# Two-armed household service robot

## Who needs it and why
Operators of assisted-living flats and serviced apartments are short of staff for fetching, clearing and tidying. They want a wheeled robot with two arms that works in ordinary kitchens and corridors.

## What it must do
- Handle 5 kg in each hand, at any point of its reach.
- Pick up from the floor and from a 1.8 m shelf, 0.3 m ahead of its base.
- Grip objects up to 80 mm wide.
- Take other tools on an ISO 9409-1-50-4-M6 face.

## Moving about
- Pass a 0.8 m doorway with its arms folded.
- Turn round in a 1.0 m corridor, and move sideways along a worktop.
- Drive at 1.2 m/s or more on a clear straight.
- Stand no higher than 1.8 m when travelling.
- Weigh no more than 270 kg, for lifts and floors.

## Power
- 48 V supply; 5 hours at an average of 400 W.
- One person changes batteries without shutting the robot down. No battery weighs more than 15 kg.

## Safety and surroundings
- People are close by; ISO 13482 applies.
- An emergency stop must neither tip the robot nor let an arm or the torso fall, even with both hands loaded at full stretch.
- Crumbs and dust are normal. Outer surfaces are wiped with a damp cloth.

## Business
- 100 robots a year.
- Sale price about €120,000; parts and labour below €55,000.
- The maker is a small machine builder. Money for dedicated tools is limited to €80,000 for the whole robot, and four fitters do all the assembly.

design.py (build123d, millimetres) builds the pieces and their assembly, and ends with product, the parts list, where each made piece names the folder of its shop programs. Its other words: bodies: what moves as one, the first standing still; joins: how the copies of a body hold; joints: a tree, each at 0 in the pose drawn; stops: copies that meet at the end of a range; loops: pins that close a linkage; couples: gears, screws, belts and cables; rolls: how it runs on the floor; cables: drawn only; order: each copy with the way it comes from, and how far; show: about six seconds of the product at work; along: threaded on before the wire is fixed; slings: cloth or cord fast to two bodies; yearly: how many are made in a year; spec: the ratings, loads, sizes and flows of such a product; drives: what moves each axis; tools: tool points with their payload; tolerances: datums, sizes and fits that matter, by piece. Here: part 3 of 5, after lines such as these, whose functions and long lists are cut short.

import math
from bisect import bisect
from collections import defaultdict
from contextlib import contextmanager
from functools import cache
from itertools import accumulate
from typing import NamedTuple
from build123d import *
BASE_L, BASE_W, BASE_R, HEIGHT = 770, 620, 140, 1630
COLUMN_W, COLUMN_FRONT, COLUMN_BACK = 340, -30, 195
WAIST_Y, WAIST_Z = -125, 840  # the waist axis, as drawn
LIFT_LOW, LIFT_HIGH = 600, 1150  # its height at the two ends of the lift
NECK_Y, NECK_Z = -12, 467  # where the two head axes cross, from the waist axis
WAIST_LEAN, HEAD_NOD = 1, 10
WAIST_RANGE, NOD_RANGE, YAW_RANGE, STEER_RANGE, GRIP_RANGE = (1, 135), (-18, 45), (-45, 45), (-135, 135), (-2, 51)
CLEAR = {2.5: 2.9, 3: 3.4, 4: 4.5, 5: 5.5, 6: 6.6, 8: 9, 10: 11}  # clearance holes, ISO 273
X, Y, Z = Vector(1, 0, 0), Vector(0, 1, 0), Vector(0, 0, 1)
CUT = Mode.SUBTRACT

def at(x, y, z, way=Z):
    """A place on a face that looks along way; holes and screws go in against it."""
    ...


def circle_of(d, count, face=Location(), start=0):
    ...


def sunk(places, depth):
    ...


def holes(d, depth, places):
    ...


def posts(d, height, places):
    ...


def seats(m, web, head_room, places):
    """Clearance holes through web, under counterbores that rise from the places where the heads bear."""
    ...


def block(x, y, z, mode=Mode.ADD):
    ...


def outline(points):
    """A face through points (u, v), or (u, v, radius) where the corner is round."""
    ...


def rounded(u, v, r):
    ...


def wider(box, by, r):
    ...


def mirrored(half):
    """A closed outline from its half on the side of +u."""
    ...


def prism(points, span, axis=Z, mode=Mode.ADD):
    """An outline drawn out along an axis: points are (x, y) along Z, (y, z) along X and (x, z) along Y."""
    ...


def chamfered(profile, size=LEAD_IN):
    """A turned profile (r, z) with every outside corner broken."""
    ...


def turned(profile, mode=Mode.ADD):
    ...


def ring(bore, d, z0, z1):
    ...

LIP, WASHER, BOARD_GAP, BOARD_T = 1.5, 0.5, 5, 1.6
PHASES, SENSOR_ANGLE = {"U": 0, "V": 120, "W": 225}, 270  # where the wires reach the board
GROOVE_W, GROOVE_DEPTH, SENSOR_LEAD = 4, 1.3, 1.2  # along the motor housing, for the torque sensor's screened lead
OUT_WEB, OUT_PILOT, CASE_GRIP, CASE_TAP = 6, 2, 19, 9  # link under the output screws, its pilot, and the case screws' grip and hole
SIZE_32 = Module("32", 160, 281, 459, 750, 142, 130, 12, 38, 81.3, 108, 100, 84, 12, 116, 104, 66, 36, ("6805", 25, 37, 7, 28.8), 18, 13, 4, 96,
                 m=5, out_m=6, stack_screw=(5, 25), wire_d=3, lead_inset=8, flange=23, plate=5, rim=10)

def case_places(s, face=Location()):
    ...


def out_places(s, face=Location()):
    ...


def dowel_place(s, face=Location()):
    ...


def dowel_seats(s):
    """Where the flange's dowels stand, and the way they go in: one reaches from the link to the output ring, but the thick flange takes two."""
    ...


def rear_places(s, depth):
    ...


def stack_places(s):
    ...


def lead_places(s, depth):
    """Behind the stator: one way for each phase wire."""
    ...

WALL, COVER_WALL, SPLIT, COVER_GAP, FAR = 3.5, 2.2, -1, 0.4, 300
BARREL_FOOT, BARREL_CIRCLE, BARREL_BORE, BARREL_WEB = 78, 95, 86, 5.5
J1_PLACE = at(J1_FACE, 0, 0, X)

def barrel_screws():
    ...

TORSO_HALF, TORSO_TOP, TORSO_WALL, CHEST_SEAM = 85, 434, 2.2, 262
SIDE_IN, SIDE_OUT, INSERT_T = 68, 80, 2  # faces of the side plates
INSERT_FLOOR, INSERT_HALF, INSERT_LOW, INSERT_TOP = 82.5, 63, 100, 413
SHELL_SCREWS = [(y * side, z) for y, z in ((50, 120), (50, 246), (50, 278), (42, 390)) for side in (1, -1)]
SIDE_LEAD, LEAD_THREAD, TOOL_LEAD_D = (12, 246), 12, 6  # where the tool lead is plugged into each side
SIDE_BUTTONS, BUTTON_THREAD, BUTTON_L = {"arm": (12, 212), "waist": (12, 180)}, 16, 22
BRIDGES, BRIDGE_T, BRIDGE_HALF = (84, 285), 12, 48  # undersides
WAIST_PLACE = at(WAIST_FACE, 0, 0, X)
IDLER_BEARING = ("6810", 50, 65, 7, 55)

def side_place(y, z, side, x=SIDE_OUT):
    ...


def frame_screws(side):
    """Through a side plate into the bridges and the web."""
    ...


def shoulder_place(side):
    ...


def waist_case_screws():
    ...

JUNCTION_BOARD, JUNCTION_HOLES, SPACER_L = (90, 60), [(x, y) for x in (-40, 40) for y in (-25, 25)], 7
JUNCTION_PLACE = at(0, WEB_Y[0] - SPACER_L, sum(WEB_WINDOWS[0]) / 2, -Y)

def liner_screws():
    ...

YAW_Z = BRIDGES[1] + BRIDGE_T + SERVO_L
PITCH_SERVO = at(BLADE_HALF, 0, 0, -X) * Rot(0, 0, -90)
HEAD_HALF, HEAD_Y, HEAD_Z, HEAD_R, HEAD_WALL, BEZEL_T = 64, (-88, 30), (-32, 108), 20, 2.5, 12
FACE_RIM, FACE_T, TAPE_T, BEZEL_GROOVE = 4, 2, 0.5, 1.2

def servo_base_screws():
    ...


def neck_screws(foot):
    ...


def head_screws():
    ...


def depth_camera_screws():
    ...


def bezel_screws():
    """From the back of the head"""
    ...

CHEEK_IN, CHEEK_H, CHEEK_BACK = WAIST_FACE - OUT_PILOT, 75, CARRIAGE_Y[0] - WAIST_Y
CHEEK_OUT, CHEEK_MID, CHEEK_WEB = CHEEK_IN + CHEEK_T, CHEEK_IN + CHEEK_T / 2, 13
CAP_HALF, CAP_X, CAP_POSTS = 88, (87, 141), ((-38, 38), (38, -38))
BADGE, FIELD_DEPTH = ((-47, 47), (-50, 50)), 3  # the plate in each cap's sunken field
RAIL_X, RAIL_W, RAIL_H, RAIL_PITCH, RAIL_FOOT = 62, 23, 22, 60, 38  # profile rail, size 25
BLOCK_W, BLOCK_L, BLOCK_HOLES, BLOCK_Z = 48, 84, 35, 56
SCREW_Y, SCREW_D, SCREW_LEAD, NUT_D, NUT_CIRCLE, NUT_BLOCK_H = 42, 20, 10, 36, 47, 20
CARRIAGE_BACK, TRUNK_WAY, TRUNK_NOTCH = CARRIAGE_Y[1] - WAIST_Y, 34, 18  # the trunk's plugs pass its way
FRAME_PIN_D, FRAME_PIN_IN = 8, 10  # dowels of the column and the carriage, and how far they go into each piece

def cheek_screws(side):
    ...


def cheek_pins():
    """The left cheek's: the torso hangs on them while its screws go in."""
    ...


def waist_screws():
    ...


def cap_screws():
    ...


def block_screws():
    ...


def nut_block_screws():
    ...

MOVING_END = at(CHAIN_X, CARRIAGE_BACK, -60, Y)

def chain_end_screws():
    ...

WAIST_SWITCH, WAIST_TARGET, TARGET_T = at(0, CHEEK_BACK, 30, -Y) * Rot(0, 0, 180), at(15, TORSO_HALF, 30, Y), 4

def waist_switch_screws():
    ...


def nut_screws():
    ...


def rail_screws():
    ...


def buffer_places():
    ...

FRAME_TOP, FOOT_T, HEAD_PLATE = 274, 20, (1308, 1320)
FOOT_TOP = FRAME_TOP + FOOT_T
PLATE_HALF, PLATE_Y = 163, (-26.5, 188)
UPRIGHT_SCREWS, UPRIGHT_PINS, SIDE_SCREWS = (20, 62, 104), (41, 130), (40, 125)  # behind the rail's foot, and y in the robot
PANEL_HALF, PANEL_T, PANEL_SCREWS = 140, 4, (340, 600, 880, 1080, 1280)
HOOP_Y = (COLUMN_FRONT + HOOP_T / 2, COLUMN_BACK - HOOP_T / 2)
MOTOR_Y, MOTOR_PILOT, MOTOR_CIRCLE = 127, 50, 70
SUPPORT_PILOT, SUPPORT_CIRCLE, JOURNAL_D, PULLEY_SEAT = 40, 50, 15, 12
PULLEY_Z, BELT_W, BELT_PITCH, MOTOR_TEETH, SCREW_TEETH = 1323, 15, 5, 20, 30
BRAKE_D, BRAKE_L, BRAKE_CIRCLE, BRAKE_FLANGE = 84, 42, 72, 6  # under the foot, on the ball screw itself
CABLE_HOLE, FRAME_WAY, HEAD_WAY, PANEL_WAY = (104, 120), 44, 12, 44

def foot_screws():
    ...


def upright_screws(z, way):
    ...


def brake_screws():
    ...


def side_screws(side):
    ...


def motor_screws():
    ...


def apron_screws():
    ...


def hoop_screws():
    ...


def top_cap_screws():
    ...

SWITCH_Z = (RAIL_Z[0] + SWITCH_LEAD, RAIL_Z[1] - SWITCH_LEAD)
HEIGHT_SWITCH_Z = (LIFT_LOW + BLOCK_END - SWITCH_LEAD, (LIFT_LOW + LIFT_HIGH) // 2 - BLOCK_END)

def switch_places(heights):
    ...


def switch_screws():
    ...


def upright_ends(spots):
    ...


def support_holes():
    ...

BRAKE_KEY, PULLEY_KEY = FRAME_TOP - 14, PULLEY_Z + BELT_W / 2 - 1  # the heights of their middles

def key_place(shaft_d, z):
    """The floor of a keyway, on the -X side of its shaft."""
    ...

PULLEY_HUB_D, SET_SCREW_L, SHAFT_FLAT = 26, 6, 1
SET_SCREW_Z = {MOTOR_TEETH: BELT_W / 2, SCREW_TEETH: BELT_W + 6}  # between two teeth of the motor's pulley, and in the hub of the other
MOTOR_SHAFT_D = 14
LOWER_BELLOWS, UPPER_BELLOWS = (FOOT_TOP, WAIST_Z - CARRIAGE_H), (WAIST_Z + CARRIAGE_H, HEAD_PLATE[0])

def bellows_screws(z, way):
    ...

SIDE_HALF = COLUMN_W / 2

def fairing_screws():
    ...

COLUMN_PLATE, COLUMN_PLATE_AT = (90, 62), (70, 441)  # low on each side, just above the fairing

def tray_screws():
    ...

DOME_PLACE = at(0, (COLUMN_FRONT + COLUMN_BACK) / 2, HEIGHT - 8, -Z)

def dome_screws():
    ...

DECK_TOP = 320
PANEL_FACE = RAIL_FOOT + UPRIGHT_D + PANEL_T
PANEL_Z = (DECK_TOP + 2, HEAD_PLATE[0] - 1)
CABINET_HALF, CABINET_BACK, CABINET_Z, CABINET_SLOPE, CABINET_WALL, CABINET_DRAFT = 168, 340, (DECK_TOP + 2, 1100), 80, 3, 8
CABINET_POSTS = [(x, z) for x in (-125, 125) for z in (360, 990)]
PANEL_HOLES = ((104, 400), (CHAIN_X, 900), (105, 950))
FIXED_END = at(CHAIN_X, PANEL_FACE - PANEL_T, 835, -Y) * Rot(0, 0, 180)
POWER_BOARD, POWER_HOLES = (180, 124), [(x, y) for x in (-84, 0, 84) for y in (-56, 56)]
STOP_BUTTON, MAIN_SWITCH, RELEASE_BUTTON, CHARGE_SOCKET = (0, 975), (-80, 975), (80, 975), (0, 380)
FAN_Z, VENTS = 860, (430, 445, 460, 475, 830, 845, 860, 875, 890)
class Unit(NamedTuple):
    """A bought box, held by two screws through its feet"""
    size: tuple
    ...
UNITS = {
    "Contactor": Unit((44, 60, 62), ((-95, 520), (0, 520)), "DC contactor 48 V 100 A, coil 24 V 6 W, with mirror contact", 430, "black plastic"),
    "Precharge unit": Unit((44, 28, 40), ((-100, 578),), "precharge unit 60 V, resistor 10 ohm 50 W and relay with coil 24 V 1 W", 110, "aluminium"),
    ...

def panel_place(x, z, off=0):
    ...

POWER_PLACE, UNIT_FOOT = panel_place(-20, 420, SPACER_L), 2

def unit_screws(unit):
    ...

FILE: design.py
def make_unit(unit):
    w, h, d = unit.size
    with BuildPart() as part:
        prism(rounded((-w / 2, w / 2), (-h / 2, h / 2), 3), (0, d))
        block((-w / 2 - 13, w / 2 + 13), (-8, 8), (0, UNIT_FOOT))
        holes(CLEAR[4], UNIT_FOOT, unit_screws(unit))
    return part.part


def panel_screws():
    return [panel_place(x, z) for x in (-RAIL_X, RAIL_X) for z in PANEL_SCREWS]


PANEL_FLAT = Pos(0, PANEL_FACE, 0) * Rot(90, 0, 0)


def make_rear_panel():
    """Flat, with the robot's Z along Y."""
    def flat(places):
        return [at(place.position.X, place.position.Z, PANEL_T) for place in places]

    with BuildPart() as part:
        prism(rounded((-PANEL_HALF, PANEL_HALF), PANEL_Z, 3), (0, PANEL_T))
        holes(CLEAR[4], PANEL_T, flat(panel_screws()))
        holes(PANEL_WAY, PANEL_T, [at(x, z, PANEL_T) for x, z in PANEL_HOLES])
        holes(4, PANEL_T, flat([panel_place(*spot) * place for unit in UNITS.values() for spot in unit.places for place in unit_screws(unit)]))
        holes(4, PANEL_T, [at(x, z, PANEL_T) for x, z in CABINET_POSTS] + flat([FIXED_END * place for place in chain_end_screws()]))
        holes(3, PANEL_T, flat([POWER_PLACE * Pos(x, y, 0) for x, y in POWER_HOLES]))
    return part.part


@cache
def cabinet_body(wall=0):
    """Drawn toward +Y, from a little in front of its rim."""
    front, lean = COLUMN_BACK + 0.5, CABINET_DRAFT / (CABINET_BACK - COLUMN_BACK)

    def rim(y):
        side, top = (y - front) * lean + wall, (y - front) * CABINET_SLOPE / (CABINET_BACK - front) + wall * 1.14
        return at(0, y, 0, -Y) * outline(rounded((-CABINET_HALF + side, CABINET_HALF - side), (CABINET_Z[0] + side, CABINET_Z[1] - top), 24 - wall))

    with BuildPart() as part:
        loft([rim(front - 10), rim(CABINET_BACK - wall)], ruled=True)
        fillet(part.edges().group_by(Axis.Y)[-1], 14 - wall)
    return part.part


def cabinet_place(x, z):
    return at(x, CABINET_BACK, z, Y)


FAN_PLACE = cabinet_place(0, FAN_Z) * Pos(0, 0, -CABINET_WALL - 25)
CABINET_POST = CABINET_BACK - CABINET_WALL - PANEL_FACE


def fan_screws():
    return sunk([FAN_PLACE * place for place in fan_holes()], -CABINET_WALL)


def make_cabinet():
    with BuildPart() as part:
        add(cabinet_body())
        add(cabinet_body(CABINET_WALL), mode=CUT)
        block((-FAR, FAR), (0, COLUMN_BACK + 0.5), (0, 2000), CUT)
        holes(CLEAR[4], 5, [cabinet_place(x, z) for x, z in CABINET_POSTS] + fan_screws())
        holes(22.3, 5, [cabinet_place(*spot) for spot in (STOP_BUTTON, MAIN_SWITCH, RELEASE_BUTTON, CHARGE_SOCKET)])
        for z in VENTS:
            prism(rounded((-45, 45), (z - 4, z + 4), 3.5), (CABINET_BACK - 5, CABINET_BACK + 1), Y, CUT)
    return part.part


TRIM_T, TRIM_W = 2, 18
CABINET_TRIM = [(3, 354, 4), (128, 361, 12), (128, 1000, 20), (3, 1069, 4)]  # from the cabinet's rim, and z

def make_cabinet_trim():
    """The raised border of the sunken panel on each side; a piece of its own, as a formed side can have no step across its draw"""
    with BuildPart() as part:
        with BuildSketch():
            add(outline(CABINET_TRIM))
            offset(outline([corner[:2] for corner in CABINET_TRIM]), -TRIM_W, kind=Kind.INTERSECTION, mode=CUT)
        extrude(amount=TRIM_T)
    return part.part


def cabinet_trim_place(side):
    lean = math.degrees(math.atan(CABINET_DRAFT / (CABINET_BACK - COLUMN_BACK)))
    return Pos(side * CABINET_HALF, COLUMN_BACK + 0.5, 0) * Rot(0, 0, side * lean) * at(min(side, 0) * TRIM_T, 0, 0, X)


PANEL_THREAD = 22


def make_panel_part(head_d, head_l, hole=PANEL_THREAD, depth=36):
    """A button, switch or socket for a round hole; the panel's face is z = 0."""
    r = hole / 2
    stem = [(15, 0), (15, 3), (10, 3), (10, head_l - 12), (head_d / 2, head_l - 12)] if head_l > 15 else [(head_d / 2, 0)]
    with BuildPart() as part:
        turned([(0, -depth), (r - 1, -depth), (r - 1, -12), (r, -12), (r, 0), *stem, (head_d / 2, head_l, min(5, head_l / 3)), (0, head_l)])
    return part.part


def make_nut(m, flats, high):
    with BuildPart() as part:
        with BuildSketch():
            RegularPolygon(flats / 2, 6, major_radius=False)
            Circle(m / 2, mode=CUT)
        extrude(amount=high)
    return part.part


def fan_holes():
    return [at(x, -x, 25) for x in (-52.5, 52.5)]


def make_fan():
    with BuildPart() as part:
        prism(rounded((-60, 60), (-60, 60), 6), (0, 25))
        holes(114, 25, [at(0, 0, 25)])
        posts(40, 24, [Location()])
        with PolarLocations(0, 4):
            Box(58, 4, 3, align=(Align.MIN, Align.CENTER, Align.MIN))
        holes(4, 10, fan_holes())
    return part.part


def make_standoff(m, length):
    """Hexagonal, with a stud below and a tapped hole above."""
    with BuildPart() as part:
        with BuildSketch():
            RegularPolygon(m + 0.6, 6)
        extrude(amount=length)
        posts(m, m, [at(0, 0, 0, -Z)])
        holes(m, 12, [at(0, 0, length)])
    return part.part


# ---------------------------------------------------------------- base
FLOOR_Z, FLOOR_INSET, TOP_T, TOP_HALF = (48, 60), 12, 12, (262, 338)
TOP_LOW = FRAME_TOP - TOP_T
BASE_WEB_Y, BASE_WEB_T, BASE_WEB_HALF, TAB_HALF, TAB_X = 160, 8, 250, 15, 232
WHEEL_X, WHEEL_Y, WHEEL_D, WHEEL_W, WHEEL_WELL = 205, 264, 140, 50, 156  # as far out as the skirt's corners let the wheels steer
WHEELS = {"front right": (-WHEEL_X, -WHEEL_Y), "front left": (WHEEL_X, -WHEEL_Y), "rear right": (-WHEEL_X, WHEEL_Y), "rear left": (WHEEL_X, WHEEL_Y)}
FORK_T, FORK_R, FORK_IN, FORK_W, FORK_TOP, FORK_LOW, FORK_WAY, FORK_LEAD = 6, 8, 34, 60, 182, 54, 18, 155  # the hub motor's cable passes the top and one leg
AXLE_D, AXLE_FLATS, AXLE_END = 16, 12, FORK_IN + FORK_T + 11
STEER_D, STEER_BODY, STEER_CIRCLE, STEER_FLANGE, STEER_PILOT = 112, 90, 96, 10, 40
BATTERY_X, BATTERY_HALF, BATTERY_H, GUIDE_W, GUIDE_H = (28, 270), 128, 140, 20, 25
SKIRT_LOW, SKIRT_TOP, SKIRT_DIP, SKIRT_STEP, SKIRT_WALL, DOOR_HALF = 62, 245, 225, (-225, -195), 3, 150
SKIRT_DRAFT, SKIRT_EDGE, SKIRT_OPEN, SKIRT_POSTS = 0.06, 9, 46, ((272, 174), (70, 347))
DECK_WALL, DECK_POSTS = 3, [(x, y) for x in (-215, 215) for y in (-120, 120)]
LIDAR_Y, LIDAR_D, LIDAR_TOP, LIDAR_HOLE = -250, 58, 346, (0, -190)
# The column hides the rear from the deck's lidar. A second scanner stands on the floor plate, 120 over the floor, and looks back through a slot in the skirt
REAR_SCANNER, SCAN_SLOT = Pos(0, 345, FLOOR_Z[1] - FRAME_TOP), ((-200, 200), (112, 128))
PACK_SWITCH = Unit((60, 48, 90), ((0, 106),), "switch for two battery packs 60 V 100 A, with an ideal diode, a precharge and a current shunt for each, and CAN", 520, "aluminium")
PACK_SWITCH_PLACE = at(*PACK_SWITCH.places[0], FLOOR_Z[1]) * Rot(0, 0, 90)
DECK_SIDE = [(17, 206, 0), (21, 281, 6), (54, DECK_TOP, 8)]  # upright band and chamfer: inset, z and radius
DECK_BROW, BROW_Z = ((-65, 65), (-362, -325)), (278, 294)  # where the band rises in the middle of the front
DECK_RECESS, RECESS_DEPTH = ((-195, 195), (-308, -190)), 3  # the shallow field in which the lidar stands
SKIRT_BEVEL = (24, 18)  # along the front's top edge: how far in it ends, and its height


def footprint(inset):
    return rounded((-BASE_W / 2 + inset, BASE_W / 2 - inset), (-BASE_L / 2 + inset, BASE_L / 2 - inset), BASE_R - inset)


def tub(edge, wall):
    """A body over the footprint, or with wall the room in it. edge runs up its side: (inset, z, radius)."""
    half = Vector(BASE_W / 2 - BASE_R, BASE_L / 2 - BASE_R)
    line = [Vector(BASE_R - inset, z) for inset, z, _ in edge] + [Vector(0, edge[-1][1])]
    inward = [Z.cross((b - a).normalized()) for a, b in zip(line, line[1:])]
    moved = [p + (a + b) * (wall / (1 + a.dot(b))) for p, a, b in zip(line, inward[:1] + inward, inward)]
    side = [(p.X, p.Y, r and r - wall) for p, (*_, r) in zip(moved, edge)]
    low, top = side[0][1], side[-1][1]
    with BuildPart() as part:
        for axis, across, along in ((Y, half.X, half.Y), (X, half.Y, half.X)):
            prism(mirrored([(u + across, *rest) for u, *rest in side]), (-along, along), axis)
        for turn, (u, v) in enumerate(((1, 1), (-1, 1), (-1, -1), (1, -1))):
            corner = Pos(u * half.X, v * half.Y, 0) * Rot(0, 0, 90 * turn)
            revolve(corner * (Plane.XZ * outline([(0, low), *side, (0, top)])), Axis(corner.position, Z), 90)
    return part.part


def web_slots(z):
    for x in (-TAB_X, TAB_X):
        for y in (-BASE_WEB_Y, BASE_WEB_Y):
            block((x - TAB_HALF - 0.15, x + TAB_HALF + 0.15), (y - BASE_WEB_T / 2 - 0.25, y + BASE_WEB_T / 2 + 0.25), z, CUT)


def skirt_posts(way):
    """Where the front (-1) or rear (1) skirt stands: x, y and the height of its flange."""
    return [(side * x, way * y, SKIRT_DIP if way * y < SKIRT_STEP[0] else SKIRT_TOP) for x, y in SKIRT_POSTS for side in (1, -1)]


def guide_places():
    return [Rot(0, 0, turn) * Pos(0, side * (BATTERY_HALF + 1 + GUIDE_W / 2), FLOOR_Z[1]) for turn in (0, 180) for side in (1, -1)]


def guide_screws():
    return [at(x, 0, 10) for x in (70, 230)]


def socket_screws():
    return [at(0, y, FLOOR_Z[1] + 5) for y in (-50, 50)]


def make_floor_plate():
    top = FLOOR_Z[1]
    with BuildPart() as part:
        prism(footprint(FLOOR_INSET), FLOOR_Z)
        holes(WHEEL_WELL, 20, [at(x, y, top) for x, y in WHEELS.values()])
        web_slots(FLOOR_Z)
        holes(5, 20, [at(x, y, top) for way in (1, -1) for x, y, _ in skirt_posts(way)])
        holes(6, 25, [guide * place for guide in guide_places() for place in guide_screws()] + socket_screws())
        holes(4, 20, [REAR_SCANNER * place for place in lidar_screws()] + [PACK_SWITCH_PLACE * place for place in unit_screws(PACK_SWITCH)])
    return part.part


def mount_places(x, y):
    return circle_of(STEER_CIRCLE, 4, at(x, y, FRAME_TOP), 45)


def lidar_screws():
    return [at(x, 0, FRAME_TOP + 4) for x in (-38, 38)]


def make_top_plate():
    with BuildPart() as part:
        prism(rounded((-TOP_HALF[0], TOP_HALF[0]), (-TOP_HALF[1], TOP_HALF[1]), 70), (TOP_LOW, FRAME_TOP))
        web_slots((TOP_LOW, FRAME_TOP))
        holes(CLEAR[8], TOP_T, [place for spot in WHEELS.values() for place in mount_places(*spot)])
        holes(STEER_PILOT + 0.4, TOP_T, [at(*spot, FRAME_TOP) for spot in WHEELS.values()])
        holes(BRAKE_D + 6, TOP_T, [at(0, SCREW_Y, FRAME_TOP)])
        holes(FRAME_WAY, TOP_T, [at(*spot, FRAME_TOP) for spot in (CABLE_HOLE, LIDAR_HOLE)])
        holes(10, TOP_T, sunk(foot_screws(), FOOT_T))
        holes(4, 20, [Pos(0, LIDAR_Y, 0) * place for place in lidar_screws()])
        holes(5, TOP_T, [at(x, y, FRAME_TOP) for x, y in DECK_POSTS])
    return part.part


def make_base_web():
    """Flat, with the robot's Z along Y."""
    with BuildPart() as part:
        block((-BASE_WEB_HALF, BASE_WEB_HALF), (FLOOR_Z[1], TOP_LOW), (0, BASE_WEB_T))
        for x in (-TAB_X, TAB_X):
            block((x - TAB_HALF, x + TAB_HALF), (FLOOR_Z[1] - 8, TOP_LOW + 8), (0, BASE_WEB_T))
        prism(rounded((-70, 70), (150, 240), 20), (0, BASE_WEB_T), Z, CUT)
    return part.part


def make_bumper():
    with BuildPart() as part:
        prism(footprint(0), (FLOOR_Z[0] - 6, FLOOR_Z[1] - 1))  # the batteries slide out over it
        fillet(part.edges().filter_by(Axis.Z, reverse=True), 6)
        prism(footprint(FLOOR_INSET), (0, FAR), Z, CUT)
        for x, y in ((x, y) for x in (-1, 1) for y in (-DOOR_HALF, DOOR_HALF)):  # its four lengths meet under the doors' seams
            block((x * (BASE_W / 2 - FLOOR_INSET + 3), x * BASE_W), (y - 0.7, y + 0.7), (0, FAR), CUT)
    return part.part


def fork_screws():
    return circle_of(44, 4, at(0, 0, FORK_TOP - FORK_T, -Z), 45)


def fork_ways():
    return [at(0, 0, FORK_TOP - FORK_T, -Z), at(FORK_IN + FORK_T, 0, FORK_LEAD, X)]


SLOT_W, SLOT_TOP = AXLE_FLATS + 0.3, (WHEEL_D + AXLE_D) / 2 + 0.1


def make_wheel_fork():
    """About the steering axis, over the floor."""
    out = FORK_IN + FORK_T
    with BuildPart() as part:
        prism(mirrored([(0, FORK_TOP), (out, FORK_TOP, FORK_R + FORK_T), (out, FORK_LOW), (FORK_IN, FORK_LOW), (FORK_IN, FORK_TOP - FORK_T, FORK_R), (0, FORK_TOP - FORK_T)]),
              (-FORK_W / 2, FORK_W / 2), Y)
        block((-FAR, FAR), (-SLOT_W / 2, SLOT_W / 2), (0, SLOT_TOP), CUT)
        holes(CLEAR[5], FORK_T, fork_screws())
        holes(FORK_WAY, FORK_T, fork_ways())
    return part.part


def make_wheel_axle():
    """Stator and axle of a hub motor, about Z."""
    with BuildPart() as part:
        half = [(AXLE_D / 2, AXLE_END), (AXLE_D / 2, FORK_IN), (12, FORK_IN), (12, 18), (50, 18)]
        turned([(0, AXLE_END), *half, *[(r, -z) for r, z in half[::-1]], (0, -AXLE_END)])
        for way in (1, -1):
            for side in (1, -1):
                block((side * AXLE_FLATS / 2, side * FAR), (-FAR, FAR), (way * FORK_IN, way * FAR), CUT)
    return part.part


def make_wheel():
    with BuildPart() as part:
        half = [(50.5, 18.05), (12.03, 18.05), (12.03, WHEEL_W / 2), (WHEEL_D / 2, WHEEL_W / 2, 8)]
        turned([*half, *[(r, -z, *rest) for r, z, *rest in half[::-1]]])
    return part.part


def steer_holes():
    return sunk(mount_places(0, 0), TOP_T)


def make_steering_actuator():
    """Bolted flat under the top plate, in which its pilot stands."""
    with BuildPart() as part:
        turned([(0, FORK_TOP + 16), (30.05, FORK_TOP + 16), (30.05, FORK_TOP + 4), (STEER_BODY / 2, FORK_TOP + 4), (STEER_BODY / 2, TOP_LOW - STEER_FLANGE),
                (STEER_D / 2, TOP_LOW - STEER_FLANGE), (STEER_D / 2, TOP_LOW), (STEER_PILOT / 2, TOP_LOW), (STEER_PILOT / 2, TOP_LOW + 3), (STEER_PILOT / 2 - 1, TOP_LOW + 4), (0, TOP_LOW + 4)])
        holes(8, STEER_FLANGE, steer_holes())
    return part.part


def make_steering_output():
    with BuildPart() as part:
        turned(ring(FORK_WAY - 2, 60, FORK_TOP, FORK_TOP + 15.95))
        holes(5, 12, sunk(fork_screws(), FORK_T))
    return part.part


def battery_screws():
    return [at(BATTERY_X[1] + 3, side * (BATTERY_HALF + 1 + GUIDE_W / 2), FLOOR_Z[1] + GUIDE_H / 2, X) for side in (1, -1)]


def make_battery():
    low, front = FLOOR_Z[1], BATTERY_X[1]
    with BuildPart() as part:
        prism(rounded((-BATTERY_HALF, BATTERY_HALF), (low, low + BATTERY_H), 5), BATTERY_X, X)
        block((front, front + 3), (-DOOR_HALF + 2, DOOR_HALF - 2), (low + 1, low + BATTERY_H))
        prism([(front + 3, -50), (front + 19, -50, 6), (front + 19, 50, 6), (front + 3, 50), (front + 3, 43), (front + 14, 43), (front + 14, -43), (front + 3, -43)], (low + 60, low + 75))
        holes(CLEAR[5], 3, battery_screws())
    return part.part


def make_battery_guide():
    with BuildPart() as part:
        block((BATTERY_X[0], BATTERY_X[1]), (-GUIDE_W / 2, GUIDE_W / 2), (0, GUIDE_H))
        seats(6, 10, GUIDE_H, guide_screws())
        holes(5, 14, [at(BATTERY_X[1], 0, GUIDE_H / 2, X)])
    return part.part


def make_battery_socket():
    with BuildPart() as part:
        block((-BATTERY_X[0], BATTERY_X[0]), (-38, 38), (FLOOR_Z[1], FLOOR_Z[1] + 60))
        block((-12, 12), (-60, 60), (FLOOR_Z[1], FLOOR_Z[1] + 5))
        holes(CLEAR[6], 5, socket_screws())
    return part.part


SKIRT_OPENING = [(x, y, r - 12) for x, y, r in footprint(SKIRT_OPEN)]


def skirt_inset(z):
    return 2.6 + (z - SKIRT_LOW) * SKIRT_DRAFT


@cache
def skirt_body(wall=0):
    """The tub of which the skirts and doors are parts; its front is lower than the rest."""
    def side(top):
        return [(skirt_inset(z), z, r) for z, r in ((SKIRT_LOW - 10, 0), (top, SKIRT_EDGE))]

    with BuildPart() as part:
        add(tub(side(SKIRT_TOP), wall))
        start, end = (y + wall * 1.8 for y in SKIRT_STEP)
        prism([(start - 45, SKIRT_DIP - 30), (end + 30, SKIRT_TOP + 20), (-400, SKIRT_TOP + 20), (-400, SKIRT_DIP - 30)], (-400, 400), X, CUT)
        ramp = min(part.faces().filter_by(GeomType.PLANE), key=lambda face: abs(face.normal_at().Y + 0.55))
        fillet([edge for edge in ramp.edges() if edge.center().Z > SKIRT_DIP - 29], 4.5 - wall)
        add(tub([*side(SKIRT_DIP - SKIRT_BEVEL[1]), (SKIRT_BEVEL[0], SKIRT_DIP, 5)], wall))
    return part.part


@cache
def skirt_skin():
    with BuildPart() as part:
        add(skirt_body())
        add(skirt_body(SKIRT_WALL), mode=CUT)
        block((-400, 400), (-400, 400), (0, SKIRT_LOW), CUT)
        prism(SKIRT_OPENING, (0, FAR), Z, CUT)
    return part.part


def make_skirt(way):
    with BuildPart() as part:
        add(skirt_skin())
        block((-400, 400), (way * (DOOR_HALF + 0.7), way * 400), (0, FAR), Mode.INTERSECT)
        holes(CLEAR[5], SKIRT_WALL, [at(*post) for post in skirt_posts(way)])
        if way > 0:
            prism(rounded(*SCAN_SLOT, 6), (FAR, 400), Y, CUT)
    return part.part


MAGNET_D, MAGNET_T, DOOR_RIBS = 15, 3, (-105, 105)


def magnet_places():
    return [at(BATTERY_X[1] + 3, 0, z, X) for z in (100, 180)]


def make_battery_door():
    with BuildPart() as part:
        add(skirt_skin())
        block((BASE_W / 2 - FAR / 2, 400), (-DOOR_HALF + 0.7, DOOR_HALF - 0.7), (0, FAR), Mode.INTERSECT)
    return part.part


def make_door_rib():
    with BuildPart() as part:
        prism(rounded((-10, 10), (90, 190), 9), (BATTERY_X[1] + 3, 400), X)
        prism(rounded((-7, 7), (112, 168), 6), (BATTERY_X[1], BATTERY_X[1] + 22), X, CUT)
        add(skirt_body(SKIRT_WALL), mode=Mode.INTERSECT)
        holes(MAGNET_D + 0.2, MAGNET_T, sunk(magnet_places(), -MAGNET_T))
    return part.part


VISOR_INSET, VISOR_T, VISOR_Z, VISOR_END = 27, 3, (SKIRT_DIP, SKIRT_TOP + 1), (SKIRT_STEP[0] - 1, SKIRT_STEP[1] + 0.5)


def make_visor():
    """The dark band where the front skirt dips."""
    with BuildPart() as part:
        prism(footprint(VISOR_INSET), VISOR_Z)
        prism(footprint(VISOR_INSET + VISOR_T), (0, FAR), Z, CUT)
        prism([(-400, VISOR_Z[0]), *zip(VISOR_END, VISOR_Z), (-400, VISOR_Z[1])], (-400, 400), X, Mode.INTERSECT)
    return part.part


DECK_LOW = SKIRT_TOP + 1.5
# Under the cabinet the opening clears the rear panel's units, so that the deck slides up the column for service
DECK_OPENING = mirrored([(SIDE_HALF + 2, COLUMN_FRONT - 2, 5), (SIDE_HALF + 2, COLUMN_BACK + 2, 5), (140, COLUMN_BACK + 2, 5), (140, 312, 15)])


@cache
def deck_body(wall=0):
    with BuildPart() as part:
        extrude(Pos(0, 0, BROW_Z[0]) * outline(wider(DECK_BROW, -wall, 14)), amount=BROW_Z[1] - BROW_Z[0] - wall, dir=Z, taper=8)
        if not wall:
            fillet(part.edges().group_by(Axis.Z)[-1], 2)
        add(tub(DECK_SIDE, wall))
        extrude(Pos(0, 0, DECK_TOP - wall) * outline(wider(DECK_RECESS, 0.4 * wall, 45)), amount=RECESS_DEPTH, dir=-Z, taper=60, mode=CUT)
    return part.part


DECK_POST, SKIRT_POST = DECK_TOP - DECK_WALL - FRAME_TOP, [z - SKIRT_WALL - FLOOR_Z[1] for z in (SKIRT_DIP, SKIRT_TOP)]


def deck_screws():
    return [at(x, y, DECK_TOP) for x, y in DECK_POSTS]


def make_deck():
    with BuildPart() as part:
        add(deck_body())
        add(deck_body(DECK_WALL), mode=CUT)
        block((-400, 400), (-400, 400), (0, DECK_LOW), CUT)
        prism(DECK_OPENING, (0, 400), Z, CUT)
        holes(LIDAR_D + 3, 10, [at(0, LIDAR_Y, DECK_TOP)])
        holes(CLEAR[5], 10, deck_screws())
    return part.part


def make_deck_lidar():
    with BuildPart() as part:
        r = LIDAR_D / 2
        turned([(0, FRAME_TOP), (r, FRAME_TOP), (r, 326), (r - 3, 328), (r - 3, LIDAR_TOP - 5), (r, LIDAR_TOP - 4), (r, LIDAR_TOP, 2), (0, LIDAR_TOP)])
        block((-45, 45), (-10, 10), (FRAME_TOP, FRAME_TOP + 4))
        holes(CLEAR[4], 4, lidar_screws())
    return part.part


# ---------------------------------------------------------------- standard parts
def make_screw(kind, m, length):
    """ISO 4762 (cap), ISO 7380 (button), ISO 10642 (flat), ISO 4026 (set) or a tapping screw."""
    d, high = {"cap": (1.5 * m + 1 - 0.25 * (m < 3), m), "button": (1.9 * m, 0.55 * m), "tapping": (1.9 * m, 0.83 * m), "flat": (2.24 * m, 0), "set": (m, 0)}[kind]
    head = {"cap": [(m / 2, 0), (d / 2, 0), (d / 2, high)], "flat": [(m / 2, -0.62 * m), (d / 2, 0)], "set": [(m / 2, 0)]}.get(kind, [(m / 2, 0), (d / 2, 0), (d / 2, high / 4), (d / 4, high)])
    with BuildPart() as part:
        turned([(0, -length), (m / 2, -length), *head, (0, high)])
        with BuildSketch(Plane.XY.offset(high)):
            RegularPolygon(m * (0.46 if kind == "cap" else 0.3), 6)
        extrude(amount=-0.5 * m, mode=CUT)
    return part.part


def make_pin(d, length):
    with BuildPart() as part:
        turned(chamfered([(0, 0), (d / 2, 0), (d / 2, length), (0, length)], 0.3))
    return part.part


# ---------------------------------------------------------------- putting it together
PLACES, BODIES = defaultdict(list), defaultdict(list, base=[])
JOINS, JOINTS, STOPS, LOOPS, COUPLES, DRIVES, CABLES, TOOLS, TYRES, ORDER = ([] for _ in range(10))
BENCH = [ORDER]
WORLD = Location()
SCREW_KINDS = {"cap": ("Cap screw", "ISO4762"), "button": ("Button screw", "ISO7380"), "flat": ("Flat screw", "ISO10642"), "set": ("Set screw", "ISO4026")}
SCREW_PIECES, GROMMET_PIECES = {}, {}


def point(frame, *xyz):
    return [round(v, 4) for v in (frame * Pos(*xyz or (0, 0, 0))).position]


def toward(frame, way=Z):
    return [round(v, 6) for v in (frame * Pos(way.normalized())).position - frame.position]


def copy_of(name, place, body, **join):
    PLACES[name].append(place)
    copy = f"{name}-{len(PLACES[name])}"
    BODIES[body].append(copy)
    JOINS.extend([copy, other, how] for how, other in join.items())
    return copy


def put(copies, frame, way=Z, travel=60, then=None, **words):
    """A step of the order. then: a further move, in the robot's frame, that takes the copies clear."""
    along = toward(frame, way)
    route = {"path": [[v * travel for v in along], list(then)]} if then else {"from": along, "travel": travel}
    BENCH[-1].append({"put": copies, **(route if BENCH[-1] else {}), **words})
    return copies


def fit(name, place, body, way=Z, travel=60, **join):
    """One copy, which comes from way as the piece itself lies."""
    return put([copy_of(name, place, body, **join)], place, way, travel)[0]


@contextmanager
def group(name):
    BENCH.append([])
    yield
    ORDER.append({"group": name, "steps": BENCH.pop()})


def bring(name, frame, way=Z, travel=150):
    put([f"@{name}"], frame, way, travel)


def screws(kind, m, length, frame, places, body, travel=0, **words):
    title, standard = SCREW_KINDS.get(kind, ("Tapping screw", "TAPPING"))
    size = f"{'M' * (kind in SCREW_KINDS)}{m:g}x{length:g}"
    SCREW_PIECES[f"{title} {size}"] = {"bought": f"{standard} {size}", "finish": "blackened steel"}
    ways = defaultdict(list)
    for place in places:
        ways[tuple(round(v, 3) + 0 for v in toward(frame * place))].append(frame * place)
    return [copy for alike in ways.values() for copy in put([copy_of(f"{title} {size}", place, body) for place in alike], alike[0], Z, travel or length + 5, **words)]


def grommet(hole, length, place, body, host):
    """Lines the hole that a cable takes through metal."""
    name = f"Grommet {hole}x{length:g}"
    GROMMET_PIECES[name] = {"bought": f"rubber grommet sleeve for a {hole} mm hole, {length:g} long", "material": "rubber", "finish": "black rubber"}
    fit(name, place, body, Z, length + 5, press=host)


def joint(name, on, moves, frame, way=Z, span=None, pose=0, kind="hinge", **words):
    JOINTS.append({"name": name, "type": kind, "on": on, "moves": moves, "at": point(frame), "axis": toward(frame, way),
                   **({"range": [round(v - pose, 4) for v in span]} if span else {}), **words})


def drive(name, by, rated, peak, speed, brake=True):
    DRIVES.append({"joint": name, "by": list(by), "rated": rated, "peak": peak, "speed": speed, "brake": brake})


def cable(d, *stretches, bend=0, finish="black rubber"):
    """Each stretch is a body, its frame, and the cable's corners in that frame; every corner is rounded."""
    corners = [(body, Vector(point(frame, *p))) for body, frame, *points in stretches for p in points]
    legs = [b - a for (_, a), (_, b) in zip(corners, corners[1:])]
    wanted = [0, *((bend or 3.6 * d) * math.tan(math.radians(a.get_angle(b)) / 2) for a, b in zip(legs, legs[1:])), 0]
    room = [min(1, leg.length / (a + b + 0.1)) for leg, a, b in zip(legs, wanted, wanted[1:])]
    reach = [t * min(room[max(k - 1, 0):k + 1]) for k, t in enumerate(wanted)]
    through = []
    for k, leg in enumerate(legs):
        for (body, corner), shift in ((corners[k], reach[k]), (corners[k + 1], -reach[k + 1])):
            spot = corner + leg.normalized() * shift
            if not through or (spot - Vector(through[-1][1])).length > 1:
                through.append([body, point(WORLD, *spot), toward(WORLD, leg)])
    CABLES.append({"d": d, "finish": finish, "through": through})


def bearing(name, place, inner_body, outer_body, way, travel=60):
    put([copy_of(f"Bearing {name} inner ring", place, inner_body), copy_of(f"Bearing {name} outer ring", place, outer_body)], place, way, travel)


def module(s, name, case, case_body, out, out_body, sense=1):
    """Builds a joint module as a group. sense is 1 if its output turns with the joint, -1 if its case does."""
    rotor, far = f"{name} rotor", s.board + 15

    def piece(title, place, body, way=Z, **join):
        return fit(f"{title} {s.name}", place, body, way, far, **join)

    with group(rotor):
        shaft = piece("Rotor shaft", case, rotor)
        piece("Tube bush", case, rotor, -Z, press=shaft)
        magnets = piece("Rotor", case, rotor, glue=shaft)
        for depth, way in ((s.front_bearing, Z), (s.rear_bearing, -Z)):
            bearing(s.bearing[0], case * Pos(0, 0, -depth - s.bearing[3]), rotor, case_body, way)
            JOINS.append([BODIES[rotor][-1], shaft, "press"])
    with group(f"{name} output"):
        flange = piece("Output flange", out, out_body)
        tube = piece("Cable tube", out, out_body, -Z, glue=flange)
        for z, way in dowel_seats(s):
            fit("Flange dowel", dowel_place(s, out)[0] * Pos(0, 0, z), out_body, way, 15, press=flange)
    with group(name):
        housing = piece("Motor housing", case, case_body)
        stator = piece("Stator", case, case_body, glue=housing)
        piece("Wave washer", case * Pos(0, 0, LIP - s.back), case_body)
        bring(rotor, case, Z, far)
        piece("Bearing plate", case, case_body)
        gear = [copy_of(f"Wave generator {s.name}", case, rotor, press=shaft), *(copy_of(f"{title} {s.name}", out, out_body) for title in ("Flexspline", "Output ring")),
                *(copy_of(f"{title} {s.name}", case, case_body) for title in ("Gear case", "Torque sensor", "Output seal"))]
        put(gear, case, Z, far)
        screws("cap", *s.stack_screw, case, stack_places(s), case_body, s.seat)
        brake = put([copy_of(f"Brake disc {s.name}", case, rotor, glue=shaft), copy_of(f"Brake {s.name}", case, case_body)], case, -Z)[1]
        piece("Motor encoder", case, rotor, -Z, glue=shaft)
        bring(f"{name} output", case, Z, far)
        piece("Output encoder", out, out_body, -Z, glue=tube)
        piece("Read head", case, case_body, -Z, glue=brake)
        put([copy_of("Board spacer", case * place, case_body) for place in rear_places(s, s.brake_back)], case, -Z, 20)
        fit(f"Drive board {s.board_d}", case * at(0, 0, -s.board, -Z), case_body, Z, 20)
        screws("cap", 2.5, 20 if s.brake < 10 else 25, case, rear_places(s, s.board + BOARD_T), case_body)
    joint(rotor, case_body, rotor, case)
    COUPLES.append({"follows": rotor, "drive": name, "ratio": -sense * s.ratio, "between": gear[:2], "unit": True})
    # The ratings are the gears'. With 5 kg, a level hand takes 24 N m of J5 or J6, a level arm 90 of J1 or J2, and both arms and the torso
    # stretched out level 333 of the waist: over the rated torque and under the peak, so the controller limits the time spent there, and after 5 s at rest leaves the joint to its brake.
    drive(name, (stator, magnets), s.rated, s.peak, 45 if s is SIZE_32 else 180)
    for wire in (place.position for place in lead_places(s, 0)):
        cable(s.wire_d, (case_body, case, (wire.X, wire.Y, -s.stator_back), (wire.X, wire.Y, -s.board)), finish="#d9731a rubber")
    # The leads of torque sensor and brake share a plug under the board; the read head's own short lead lies beside its plug
    plug = point(at(0, 0, 1 - s.board, -Z) * Rot(0, 0, SENSOR_ANGLE), s.lead_circle / 2, 0, 0)
    groove = [point(Rot(0, 0, s.groove_angle), s.groove_floor + SENSOR_LEAD / 2 + 0.1, 0, z) for z in (-s.sensor_back, plug[2])]
    cable(SENSOR_LEAD, (case_body, case, *groove, plug))
    cable(SENSOR_LEAD, (case_body, case, (*plug[:2], -s.brake_back), plug))


def seat_module(s, name, case, case_body):
    bring(name, case, Z, s.board + 15)
    screws("cap", 3, 25, case, sunk(case_places(s), s.seat - CASE_GRIP), case_body)


def output_screws(s, out, body):
    screws("cap", s.out_m, 16, out, sunk(out_places(s), -OUT_WEB), body)


# ---- base
def wheel_module(name, x, y):
    hub, steer, wheel = Pos(x, y, 0), f"{name} steering", f"{name} wheel"
    axle_place = hub * at(0, 0, WHEEL_D / 2, X)
    with group(steer):
        actuator = put([copy_of("Steering actuator", hub, "base"), copy_of("Steering output", hub, steer)], hub)
        fork = fit("Wheel fork", hub, steer, -Z)
        for place in fork_ways():
            grommet(FORK_WAY, FORK_T, hub * place, steer, fork)
        screws("cap", 5, 16, hub, fork_screws(), steer)
        motor = put([copy_of("Wheel axle", axle_place, steer), copy_of("Wheel", axle_place, wheel)], hub, -Z, 120)
        for side in (1, -1):
            fit("Axle nut", hub * at(side * (FORK_IN + FORK_T), 0, WHEEL_D / 2, X * side), steer, Z, 15)
    bring(steer, hub, -Z, FRAME_TOP)
    screws("cap", 8, 20, WORLD, mount_places(x, y), "base")
    joint(steer, "base", steer, hub * Pos(0, 0, FORK_TOP), Z, STEER_RANGE)
    joint(wheel, steer, wheel, axle_place)
    drive(steer, actuator, 25, 60, 180)
    # With the lift up and both loads stretched out, a wheel lifts at 0.23 g. Starts and stops are ramped at 0.15 g, and the four brakes alone give 0.14.
    # Full torque is for thresholds at a crawl: above 0.18 g the safety relay takes the wheels' torque off within 30 ms, in which a wheel rises less than 1 mm.
    drive(wheel, motor, 15, 25, 1230)
    TYRES.append([wheel, motor[1]])


def base():
    floor = fit("Floor plate", WORLD, "base")
    webs = [fit("Base web", Pos(0, y + BASE_WEB_T / 2, 0) * Rot(90, 0, 0), "base", Y, weld=floor) for y in (-BASE_WEB_Y, BASE_WEB_Y)]
    top = fit("Top plate", WORLD, "base")
    JOINS.extend([top, web, "weld"] for web in webs)
    for spot in (CABLE_HOLE, LIDAR_HOLE):
        grommet(FRAME_WAY, TOP_T, at(*spot, FRAME_TOP), "base", top)
    fit("Bumper", WORLD, "base", -Z, glue=floor)
    fit("Battery socket", WORLD, "base", X, 360)
    screws("cap", 6, 16, WORLD, socket_screws(), "base")
    fit("Pack switch", PACK_SWITCH_PLACE, "base", -Y, 360)
    screws("cap", 4, 12, PACK_SWITCH_PLACE, unit_screws(PACK_SWITCH), "base")
    fit("Rear scanner", REAR_SCANNER, "base", Y, 80)
    screws("cap", 4, 12, REAR_SCANNER, lidar_screws(), "base")
    for place in guide_places():
        fit("Battery guide", place, "base", X, 300)
        screws("cap", 6, 20, place, guide_screws(), "base", 50, then=Vector(toward(place, X)) * 300)
    for name, spot in WHEELS.items():
        wheel_module(name, *spot)
    for way, title in ((-1, "Front skirt"), (1, "Rear skirt")):
        for x, y, z in skirt_posts(way):
            fit(f"Skirt post {z - SKIRT_WALL - FLOOR_Z[1]}", Pos(x, y, FLOOR_Z[1]), "base", Z, 10)
        skirt = fit(title, WORLD, "base", Y * way, 260)
        screws("button", 5, 12, WORLD, [at(*post) for post in skirt_posts(way)], "base")
        if way < 0:
            fit("Visor", WORLD, "base", -Y, 200, glue=skirt)
    for k, turn in enumerate((Rot(0, 0, 0), Rot(0, 0, 180)), 1):
        battery = fit("Battery", turn, "base", X, 300)
        screws("cap", 5, 12, turn, battery_screws(), "base")
        with group(f"door {k}"):
            door = fit("Battery door", turn, "base")
            for y in DOOR_RIBS:
                rib = fit("Door rib", turn * Pos(0, y, 0), "base", -X, glue=door)
                put([copy_of("Door magnet", turn * Pos(0, y, 0) * place, "base", glue=rib, magnet=battery) for place in magnet_places()], turn, -X, 20)
        bring(f"door {k}", turn, X, 60)
    fit("Deck lidar", Pos(0, LIDAR_Y, 0), "base")
    screws("cap", 4, 12, Pos(0, LIDAR_Y, 0), lidar_screws(), "base")


# ---- column
CARRIAGE = Pos(0, WAIST_Y, WAIST_Z)
TORSO = CARRIAGE * Rot(WAIST_LEAN, 0, 0)
NECK = TORSO * Pos(0, NECK_Y, NECK_Z)
HEAD = NECK * Rot(HEAD_NOD, 0, 0)


def screw_support(place):
    put([copy_of("Screw support", place, "base"), copy_of("Screw support ring", place, "lift screw")], place, Z, 40)
    screws("cap", 5, 20, place, support_holes(), "base")


def key(shaft_d, y, z, body, shaft):
    fit(f"Key {shaft_d}", Pos(0, y, 0) * key_place(shaft_d, z), body, Z, 10, press=shaft)


def set_screw(teeth, y, body, shaft_d):
    """The key drives a pulley; this screw, on the flat of the shaft, keeps it in its place."""
    screws("set", 4, SET_SCREW_L, WORLD, [at(shaft_d / 2 - SHAFT_FLAT + SET_SCREW_L, y, PULLEY_Z + SET_SCREW_Z[teeth], X)], body, 20)


def frame_pins(places, body, host):
    """Dowels, pressed half into the faces at places."""
    for place in places:
        fit("Frame dowel", place * Pos(0, 0, -FRAME_PIN_IN), body, Z, 15, press=host)


def chain_end(place, body):
    fit("Chain end", place, body)
    screws("cap", 4, 12, place, chain_end_screws(), body, 60)

def column():
    screw_axis, motor_place = Pos(0, SCREW_Y, 0), Pos(0, MOTOR_Y, HEAD_PLATE[0])
    with group("ball screw"):
        ball_screw = put([copy_of("Ball screw", screw_axis, "lift screw"), copy_of("Ball nut", CARRIAGE, "carriage")], WORLD)
        fit("Nut block", CARRIAGE, "carriage", Z, 560)
        screws("cap", 6, 20, CARRIAGE, nut_screws(), "carriage")
    with group("lift motor"):
        motor = put([copy_of("Lift motor", motor_place, "base"), copy_of("Lift motor shaft", motor_place, "lift motor")], WORLD)
        key(MOTOR_SHAFT_D, MOTOR_Y, PULLEY_KEY, "lift motor", motor[1])
        wheels = [fit("Motor pulley", Pos(0, MOTOR_Y, PULLEY_Z), "lift motor", Z, 25)]
        set_screw(MOTOR_TEETH, MOTOR_Y, "lift motor", MOTOR_SHAFT_D)
    with group("belt"):
        wheels.append(fit("Screw pulley", Pos(0, SCREW_Y, PULLEY_Z), "lift screw"))
        belt = copy_of("Lift belt", Pos(0, SCREW_Y, PULLEY_Z), "base")
        BENCH[-1].append({"put": [belt], "in_place": "wound"})  # the slack belt is laid round this pulley, and goes on with it while the motor is slid forward
    with group("lift drive"):
        grommet(HEAD_WAY, HEAD_PLATE[1] - HEAD_PLATE[0], at(*CABLE_HOLE, HEAD_PLATE[1]), "base", fit("Column head", WORLD, "base"))
        screw_support(at(0, SCREW_Y, HEAD_PLATE[0], -Z))
        bring("lift motor", WORLD, -Z, 60)
        screws("cap", 5, 25, WORLD, motor_screws(), "base")
        put([copy_of("Motor nut", place * Rot(180, 0, 0), "base") for place in sunk(motor_screws(), 20)], WORLD, -Z, 10)
        for y in HOOP_Y:
            fit("Hoop", Pos(0, y, 0), "base")
        screws("cap", 6, 25, WORLD, hoop_screws(), "base")
    for x in (-RAIL_X, RAIL_X):
        foot = Pos(x, RAIL_FOOT, 0)
        with group(f"upright {x:+}"):
            frame_pins([foot * place for place in upright_ends(UPRIGHT_PINS)], "base", fit("Column upright", foot, "base"))
            guide = put([copy_of("Rail", foot, "base"), *(copy_of("Rail block", foot * Pos(0, 0, WAIST_Z + z), "carriage") for z in (-BLOCK_Z, BLOCK_Z))], foot, -Y)
            for places, shift in ((rail_screws()[:7], 250), (rail_screws()[7:], -250)):
                screws("cap", 6, 25, foot, places, "base", aside={block: [0, 0, shift] for block in guide[1:]})
            buffers = put([copy_of("Lift buffer", foot * place, "base") for place in buffer_places()], foot, -Y)
            screws("cap", 6, 25, foot, sunk(buffer_places(), -13), "base")
            if x > 0:
                for title, heights in (("Limit switch", SWITCH_Z), ("Height switch", HEIGHT_SWITCH_Z)):
                    put([copy_of(title, foot * place, "base") for place in switch_places(heights)], foot, X)
                screws("cap", 4, 16, foot, switch_screws(), "base")
    with group("carriage"):
        grommet(TRUNK_WAY, CARRIAGE_BACK - CHEEK_BACK, CARRIAGE * at(-CHEEK_MID, CHEEK_BACK, 0, -Y), "carriage", fit("Carriage", CARRIAGE, "carriage"))
    with group("column"):
        grommet(FRAME_WAY, FOOT_T, at(*CABLE_HOLE, FOOT_TOP), "base", fit("Column foot", WORLD, "base"))
        screw_support(Pos(0, SCREW_Y, FOOT_TOP))
        bring("ball screw", WORLD, Z, 80)
        key(PULLEY_SEAT, SCREW_Y, BRAKE_KEY, "lift screw", ball_screw[0])
        put([copy_of("Screw brake", screw_axis * Pos(0, 0, FRAME_TOP), "base"), copy_of("Screw brake disc", screw_axis * Pos(0, 0, FRAME_TOP), "lift screw")], WORLD, -Z, 40)
        screws("cap", 4, 16, WORLD, brake_screws(), "base", 50)
        for x in (-RAIL_X, RAIL_X):
            put([f"@upright {x:+}"], WORLD, Z, FRAME_PIN_IN + 5, (math.copysign(150, x), 0, 0))
        screws("cap", 10, 30, WORLD, upright_screws(FRAME_TOP + 10.5, -Z), "base")
        bring("lift drive", WORLD, Z, 200)
        screws("cap", 10, 30, WORLD, upright_screws(HEAD_PLATE[1], Z), "base")
        key(PULLEY_SEAT, SCREW_Y, PULLEY_KEY + 2, "lift screw", ball_screw[0])
        bring("belt", WORLD, Z, 35)
        set_screw(SCREW_TEETH, SCREW_Y, "lift screw", PULLEY_SEAT)
        bring("carriage", WORLD, -Y, 80)
        screws("cap", 6, 20, CARRIAGE, block_screws(), "carriage")
        screws("cap", 8, 25, CARRIAGE, nut_block_screws(), "carriage")  # tightened with the carriage run down to the support, which centres the nut
        for title, ends in (("Lower bellows", LOWER_BELLOWS), ("Upper bellows", UPPER_BELLOWS)):
            fit(title, WORLD, "base", -Y)
            for z, way in zip(ends, (Z, -Z)):
                screws("button", 4, 8, WORLD, bellows_screws(z, way), "base" if z in (FOOT_TOP, HEAD_PLATE[0]) else "carriage")
        fit("Top cap", WORLD, "base", Z, 330)
        screws("cap", 3, 12, WORLD, top_cap_screws(), "base")
    bring("column", WORLD, Z, 100)
    screws("cap", 10, 30, WORLD, foot_screws(), "base")
    with group("dome lidar"):
        fit("Lidar tray", WORLD, "base")
        fit("Dome lidar", DOME_PLACE, "base")
        screws("button", 3, 8, DOME_PLACE, dome_screws(), "base")
    bring("dome lidar", WORLD, -Z, 60)
    screws("button", 4, 12, WORLD, tray_screws(), "base", 80, then=Y * 260)
    fit("Apron", Pos(0, PLATE_Y[0], 0) * Rot(90, 0, 0), "base", Z, 20)
    screws("button", 4, 12, WORLD, apron_screws(), "base")
    for side, title in ((1, "Left column side"), (-1, "Right column side")):
        panel = fit(title, WORLD, "base", X * side)
        fit("Column plate", at(side * (PLATE_HALF + 3), *COLUMN_PLATE_AT, X * side), "base", Z, 10, glue=panel)
        screws("button", 4, 12, WORLD, side_screws(side), "base")
    put([copy_of("Deck post", Pos(x, y, FRAME_TOP), "base") for x, y in DECK_POSTS], WORLD, Z, 20)
    fit("Deck", WORLD, "base", Z, HEIGHT - DECK_LOW + 10)
    screws("button", 5, 12, WORLD, deck_screws(), "base")
    cheeks = [put([copy_of(f"{name} fairing cheek", WORLD, "base")], WORLD, X * side, 12, (side * 100, 0, 100))[0] for name, side in (("Left", 1), ("Right", -1))]
    screws("button", 3, 6, WORLD, fairing_screws(), "base")
    nose = fit("Fairing nose", WORLD, "base", -Y, 80)
    JOINS.extend([nose, cheek, "glue"] for cheek in cheeks)
    joint("lift", "base", "carriage", screw_axis * Pos(0, 0, WAIST_Z), Z, (LIFT_LOW, LIFT_HIGH), WAIST_Z, "slide")
    joint("lift screw", "base", "lift screw", screw_axis * Pos(0, 0, HEAD_PLATE[0]))
    joint("lift motor", "base", "lift motor", motor_place)
    STOPS.extend({"joint": "lift", "at": z - WAIST_Z, "between": list(pair)} for z, *pair in zip((LIFT_LOW, LIFT_HIGH), guide[1:], buffers))
    COUPLES.append({"follows": "lift screw", "drive": "lift", "ratio": -360 / SCREW_LEAD, "between": ball_screw, "unit": True})
    COUPLES.append({"follows": "lift motor", "drive": "lift screw", "between": wheels, "belt": belt})
    drive("lift", motor, 1080, 3200, 200)


def cabinet():
    with group("rear panel"):
        panel = fit("Rear panel", PANEL_FLAT, "base")
        for spot in PANEL_HOLES:
            grommet(PANEL_WAY, PANEL_T, panel_place(*spot), "base", panel)
        chain_end(FIXED_END, "base")
        for title, unit in UNITS.items():
            for spot in unit.places:
                fit(title, panel_place(*spot), "base")
                screws("cap", 4, 6, panel_place(*spot), unit_screws(unit), "base")
        board("Power board", POWER_PLACE, POWER_HOLES, "base", 12)
        put([copy_of("Cabinet post", panel_place(*spot), "base") for spot in CABINET_POSTS], WORLD, Y, 20)
    bring("rear panel", WORLD, Y)
    screws("button", 4, 12, WORLD, panel_screws(), "base")
    with group("cabinet"):
        shell = fit("Cabinet", WORLD, "base")
        for side in (1, -1):
            fit("Cabinet trim", cabinet_trim_place(side), "base", Z * side, 10, glue=shell)
        for title, spot in (("Stop button", STOP_BUTTON), ("Main switch", MAIN_SWITCH), ("Release button", RELEASE_BUTTON), ("Charge socket", CHARGE_SOCKET)):
            fit(title, cabinet_place(*spot), "base")
            fit("Panel nut", cabinet_place(*spot) * Pos(0, 0, -CABINET_WALL) * Rot(180, 0, 0), "base")
        fit("Fan", FAN_PLACE, "base", -Z)
        screws("button", 4, 12, WORLD, fan_screws(), "base")
    bring("cabinet", WORLD, Y, 160)
    screws("button", 4, 12, WORLD, [cabinet_place(*spot) for spot in CABINET_POSTS], "base")


def board(title, place, spots, body, length):
    put([copy_of("Spacer", place * Pos(x, y, -SPACER_L), body) for x, y in spots], place, Z, 20)
    fit(title, place, body, Z, 30)
    screws("cap", 3, length, place, [at(x, y, BOARD_T) for x, y in spots], body)


# ---- torso and head
def head():
    servo = TORSO * Pos(0, NECK_Y, YAW_Z)
    with group("neck"):
        fit("Torso bridge", TORSO * Pos(0, 0, BRIDGES[1]), "torso")
        yaw = put([copy_of("Head servo", servo, "torso"), copy_of("Head servo output", servo, "neck")], servo)
        screws("cap", 3, 16, servo, sunk(servo_base_screws(), -BRIDGE_T), "torso")
        fit("Neck", NECK, "neck")
        screws("cap", 3, 12, NECK, neck_screws(True), "neck")
    with group("face"):
        bezel = fit("Head bezel", HEAD, "head")
        fit("Depth camera", HEAD, "head", -Y)
        screws("cap", 3, 8, HEAD, depth_camera_screws(), "head")
        fit("Light panel", HEAD, "head", -Y, glue=bezel)
        pane = HEAD * Pos(0, HEAD_Y[0] + FACE_T, 0) * Rot(90, 0, 0)
        fit("Face window", pane, "head", Z, 20, glue=fit("Window tape", pane, "head", Z, 20, glue=bezel))
    # Level or raised, the head turns through its whole range. Nodded, its chin lies between the torso's two ears, and the controller narrows the yaw: to 12 degrees as drawn.
    joint("head yaw", "torso", "neck", NECK, Z, YAW_RANGE)
    joint("head pitch", "neck", "head", NECK, X, NOD_RANGE, HEAD_NOD)
    drive("head yaw", yaw, 3, 6, 90, False)
    yield
    fit("Neck liner", TORSO, "torso", Z, 200)
    screws("cap", 3, 12, TORSO, liner_screws(), "torso", 200)
    pitch = put([copy_of("Head servo", HEAD * PITCH_SERVO, "head"), copy_of("Head servo output", NECK * PITCH_SERVO, "neck")], NECK, X)
    screws("cap", 3, 16, NECK, neck_screws(False), "neck")
    fit("Head shell", HEAD, "head", Y, 130)
    screws("cap", 3, 12, HEAD, head_screws(), "head")
    bring("face", HEAD, -Y, 40)
    screws("tapping", 2.9, 9.5, HEAD, bezel_screws(), "head", 125)
    drive("head pitch", pitch, 3, 6, 90, False)
    yield


def torso():
    neck, waist, other_side = head(), TORSO * WAIST_PLACE, CARRIAGE * Rot(0, 180, 0)
    next(neck)
    module(SIZE_32, "waist", waist, "torso", CARRIAGE * WAIST_PLACE, "carriage", -1)
    for side, name in ((1, "left"), (-1, "right")):
        barrel = TORSO * shoulder_place(side) * J1_PLACE
        with group(f"{name} side"):
            fit(f"{name.title()} torso side", TORSO, "torso")
            fit("Shoulder barrel", barrel, "torso")
            screws("cap", 4, 16, barrel, sunk(barrel_screws(), -BARREL_WEB), "torso")
            if side > 0:
                bring("waist", waist, -Z, 80)
                screws("cap", 5, 55, TORSO, waist_case_screws(), "torso")
    with group("junction board"):
        fit("Torso web", TORSO, "torso")
        board("Junction board", TORSO * JUNCTION_PLACE, JUNCTION_HOLES, "torso", 16)
    with group("torso"):
        bring("left side", TORSO)
        fit("Torso bridge", TORSO * Pos(0, 0, BRIDGES[0]), "torso", -X, 150)
        for name in ("junction board", "neck"):
            bring(name, TORSO, -X)
        screws("cap", 5, 16, TORSO, frame_screws(1), "torso")
        bring("right side", TORSO, -X)
        screws("cap", 5, 16, TORSO, frame_screws(-1), "torso")
        bearing(IDLER_BEARING[0], TORSO * side_place(0, 0, -1, SIDE_OUT - IDLER_BEARING[3]), "carriage", "torso", Z)
        fit("Waist idler", other_side * WAIST_PLACE, "carriage", press=BODIES["carriage"][-1])
        JOINS.append([BODIES["torso"][-1], "Right torso side-1", "press"])
        shells = {title: fit(title, TORSO, "torso", Y * way, 100) for title, way in (("Chest shell", -1), ("Belly shell", -1), ("Upper back shell", 1), ("Lower back shell", 1))}
        fit("Chest trim", TORSO * at(0, -TORSO_HALF + 1, 0, -Y), "torso", Z, 10, glue=shells["Belly shell"])
        fit("Waist target", TORSO * WAIST_TARGET, "torso", Z, 10, glue=shells["Lower back shell"])
        for side, name in ((1, "left"), (-1, "right")):
            insert = TORSO * Rot(0, 0, 90 - 90 * side) * at(INSERT_FLOOR, 0, 0, X)
            with group(f"{name} insert"):
                fit("Lower side insert", insert, "torso")
                for title, nut, spot in (("Side socket", "Socket nut", SIDE_LEAD), *(("Side button", "Button nut", spot) for spot in SIDE_BUTTONS.values())):
                    fit(title, insert * at(*spot, INSERT_T), "torso")
                    fit(nut, insert * at(*spot, 0, -Z), "torso")
            fit("Upper side insert", insert, "torso", Z, 80)
            bring(f"{name} insert", insert, Z, 80)
            screws("button", 3, 12, TORSO, [side_place(y, z, side, INSERT_FLOOR + INSERT_T) for y, z in SHELL_SCREWS], "torso")
        next(neck)
        for frame, length in ((CARRIAGE, 50), (other_side, 25)):
            fit("Waist cheek", frame, "carriage", X)
            screws("cap", 6, length, frame, waist_screws(), "carriage")
        frame_pins([CARRIAGE * place for place in cheek_pins()], "carriage", "Waist cheek-1")
    fit("Waist switch", CARRIAGE * WAIST_SWITCH, "carriage")  # only now, as the deck could not pass it
    screws("cap", 4, 16, CARRIAGE, waist_switch_screws(), "carriage")
    bring("torso", WORLD, -Y)
    screws("cap", 8, 30, CARRIAGE, cheek_screws(1) + cheek_screws(-1), "carriage")
    chain_end(CARRIAGE * MOVING_END, "carriage")
    for frame in (CARRIAGE, other_side):
        cap = fit("Waist cap", frame, "carriage", X)
        screws("cap", 3, 12, frame, cap_screws(), "carriage", 50)
        fit("Waist badge", frame * at(CAP_X[1] - FIELD_DEPTH, 0, 0, X), "carriage", Z, 10, glue=cap)
    joint("waist", "carriage", "torso", CARRIAGE, X, WAIST_RANGE, WAIST_LEAN)
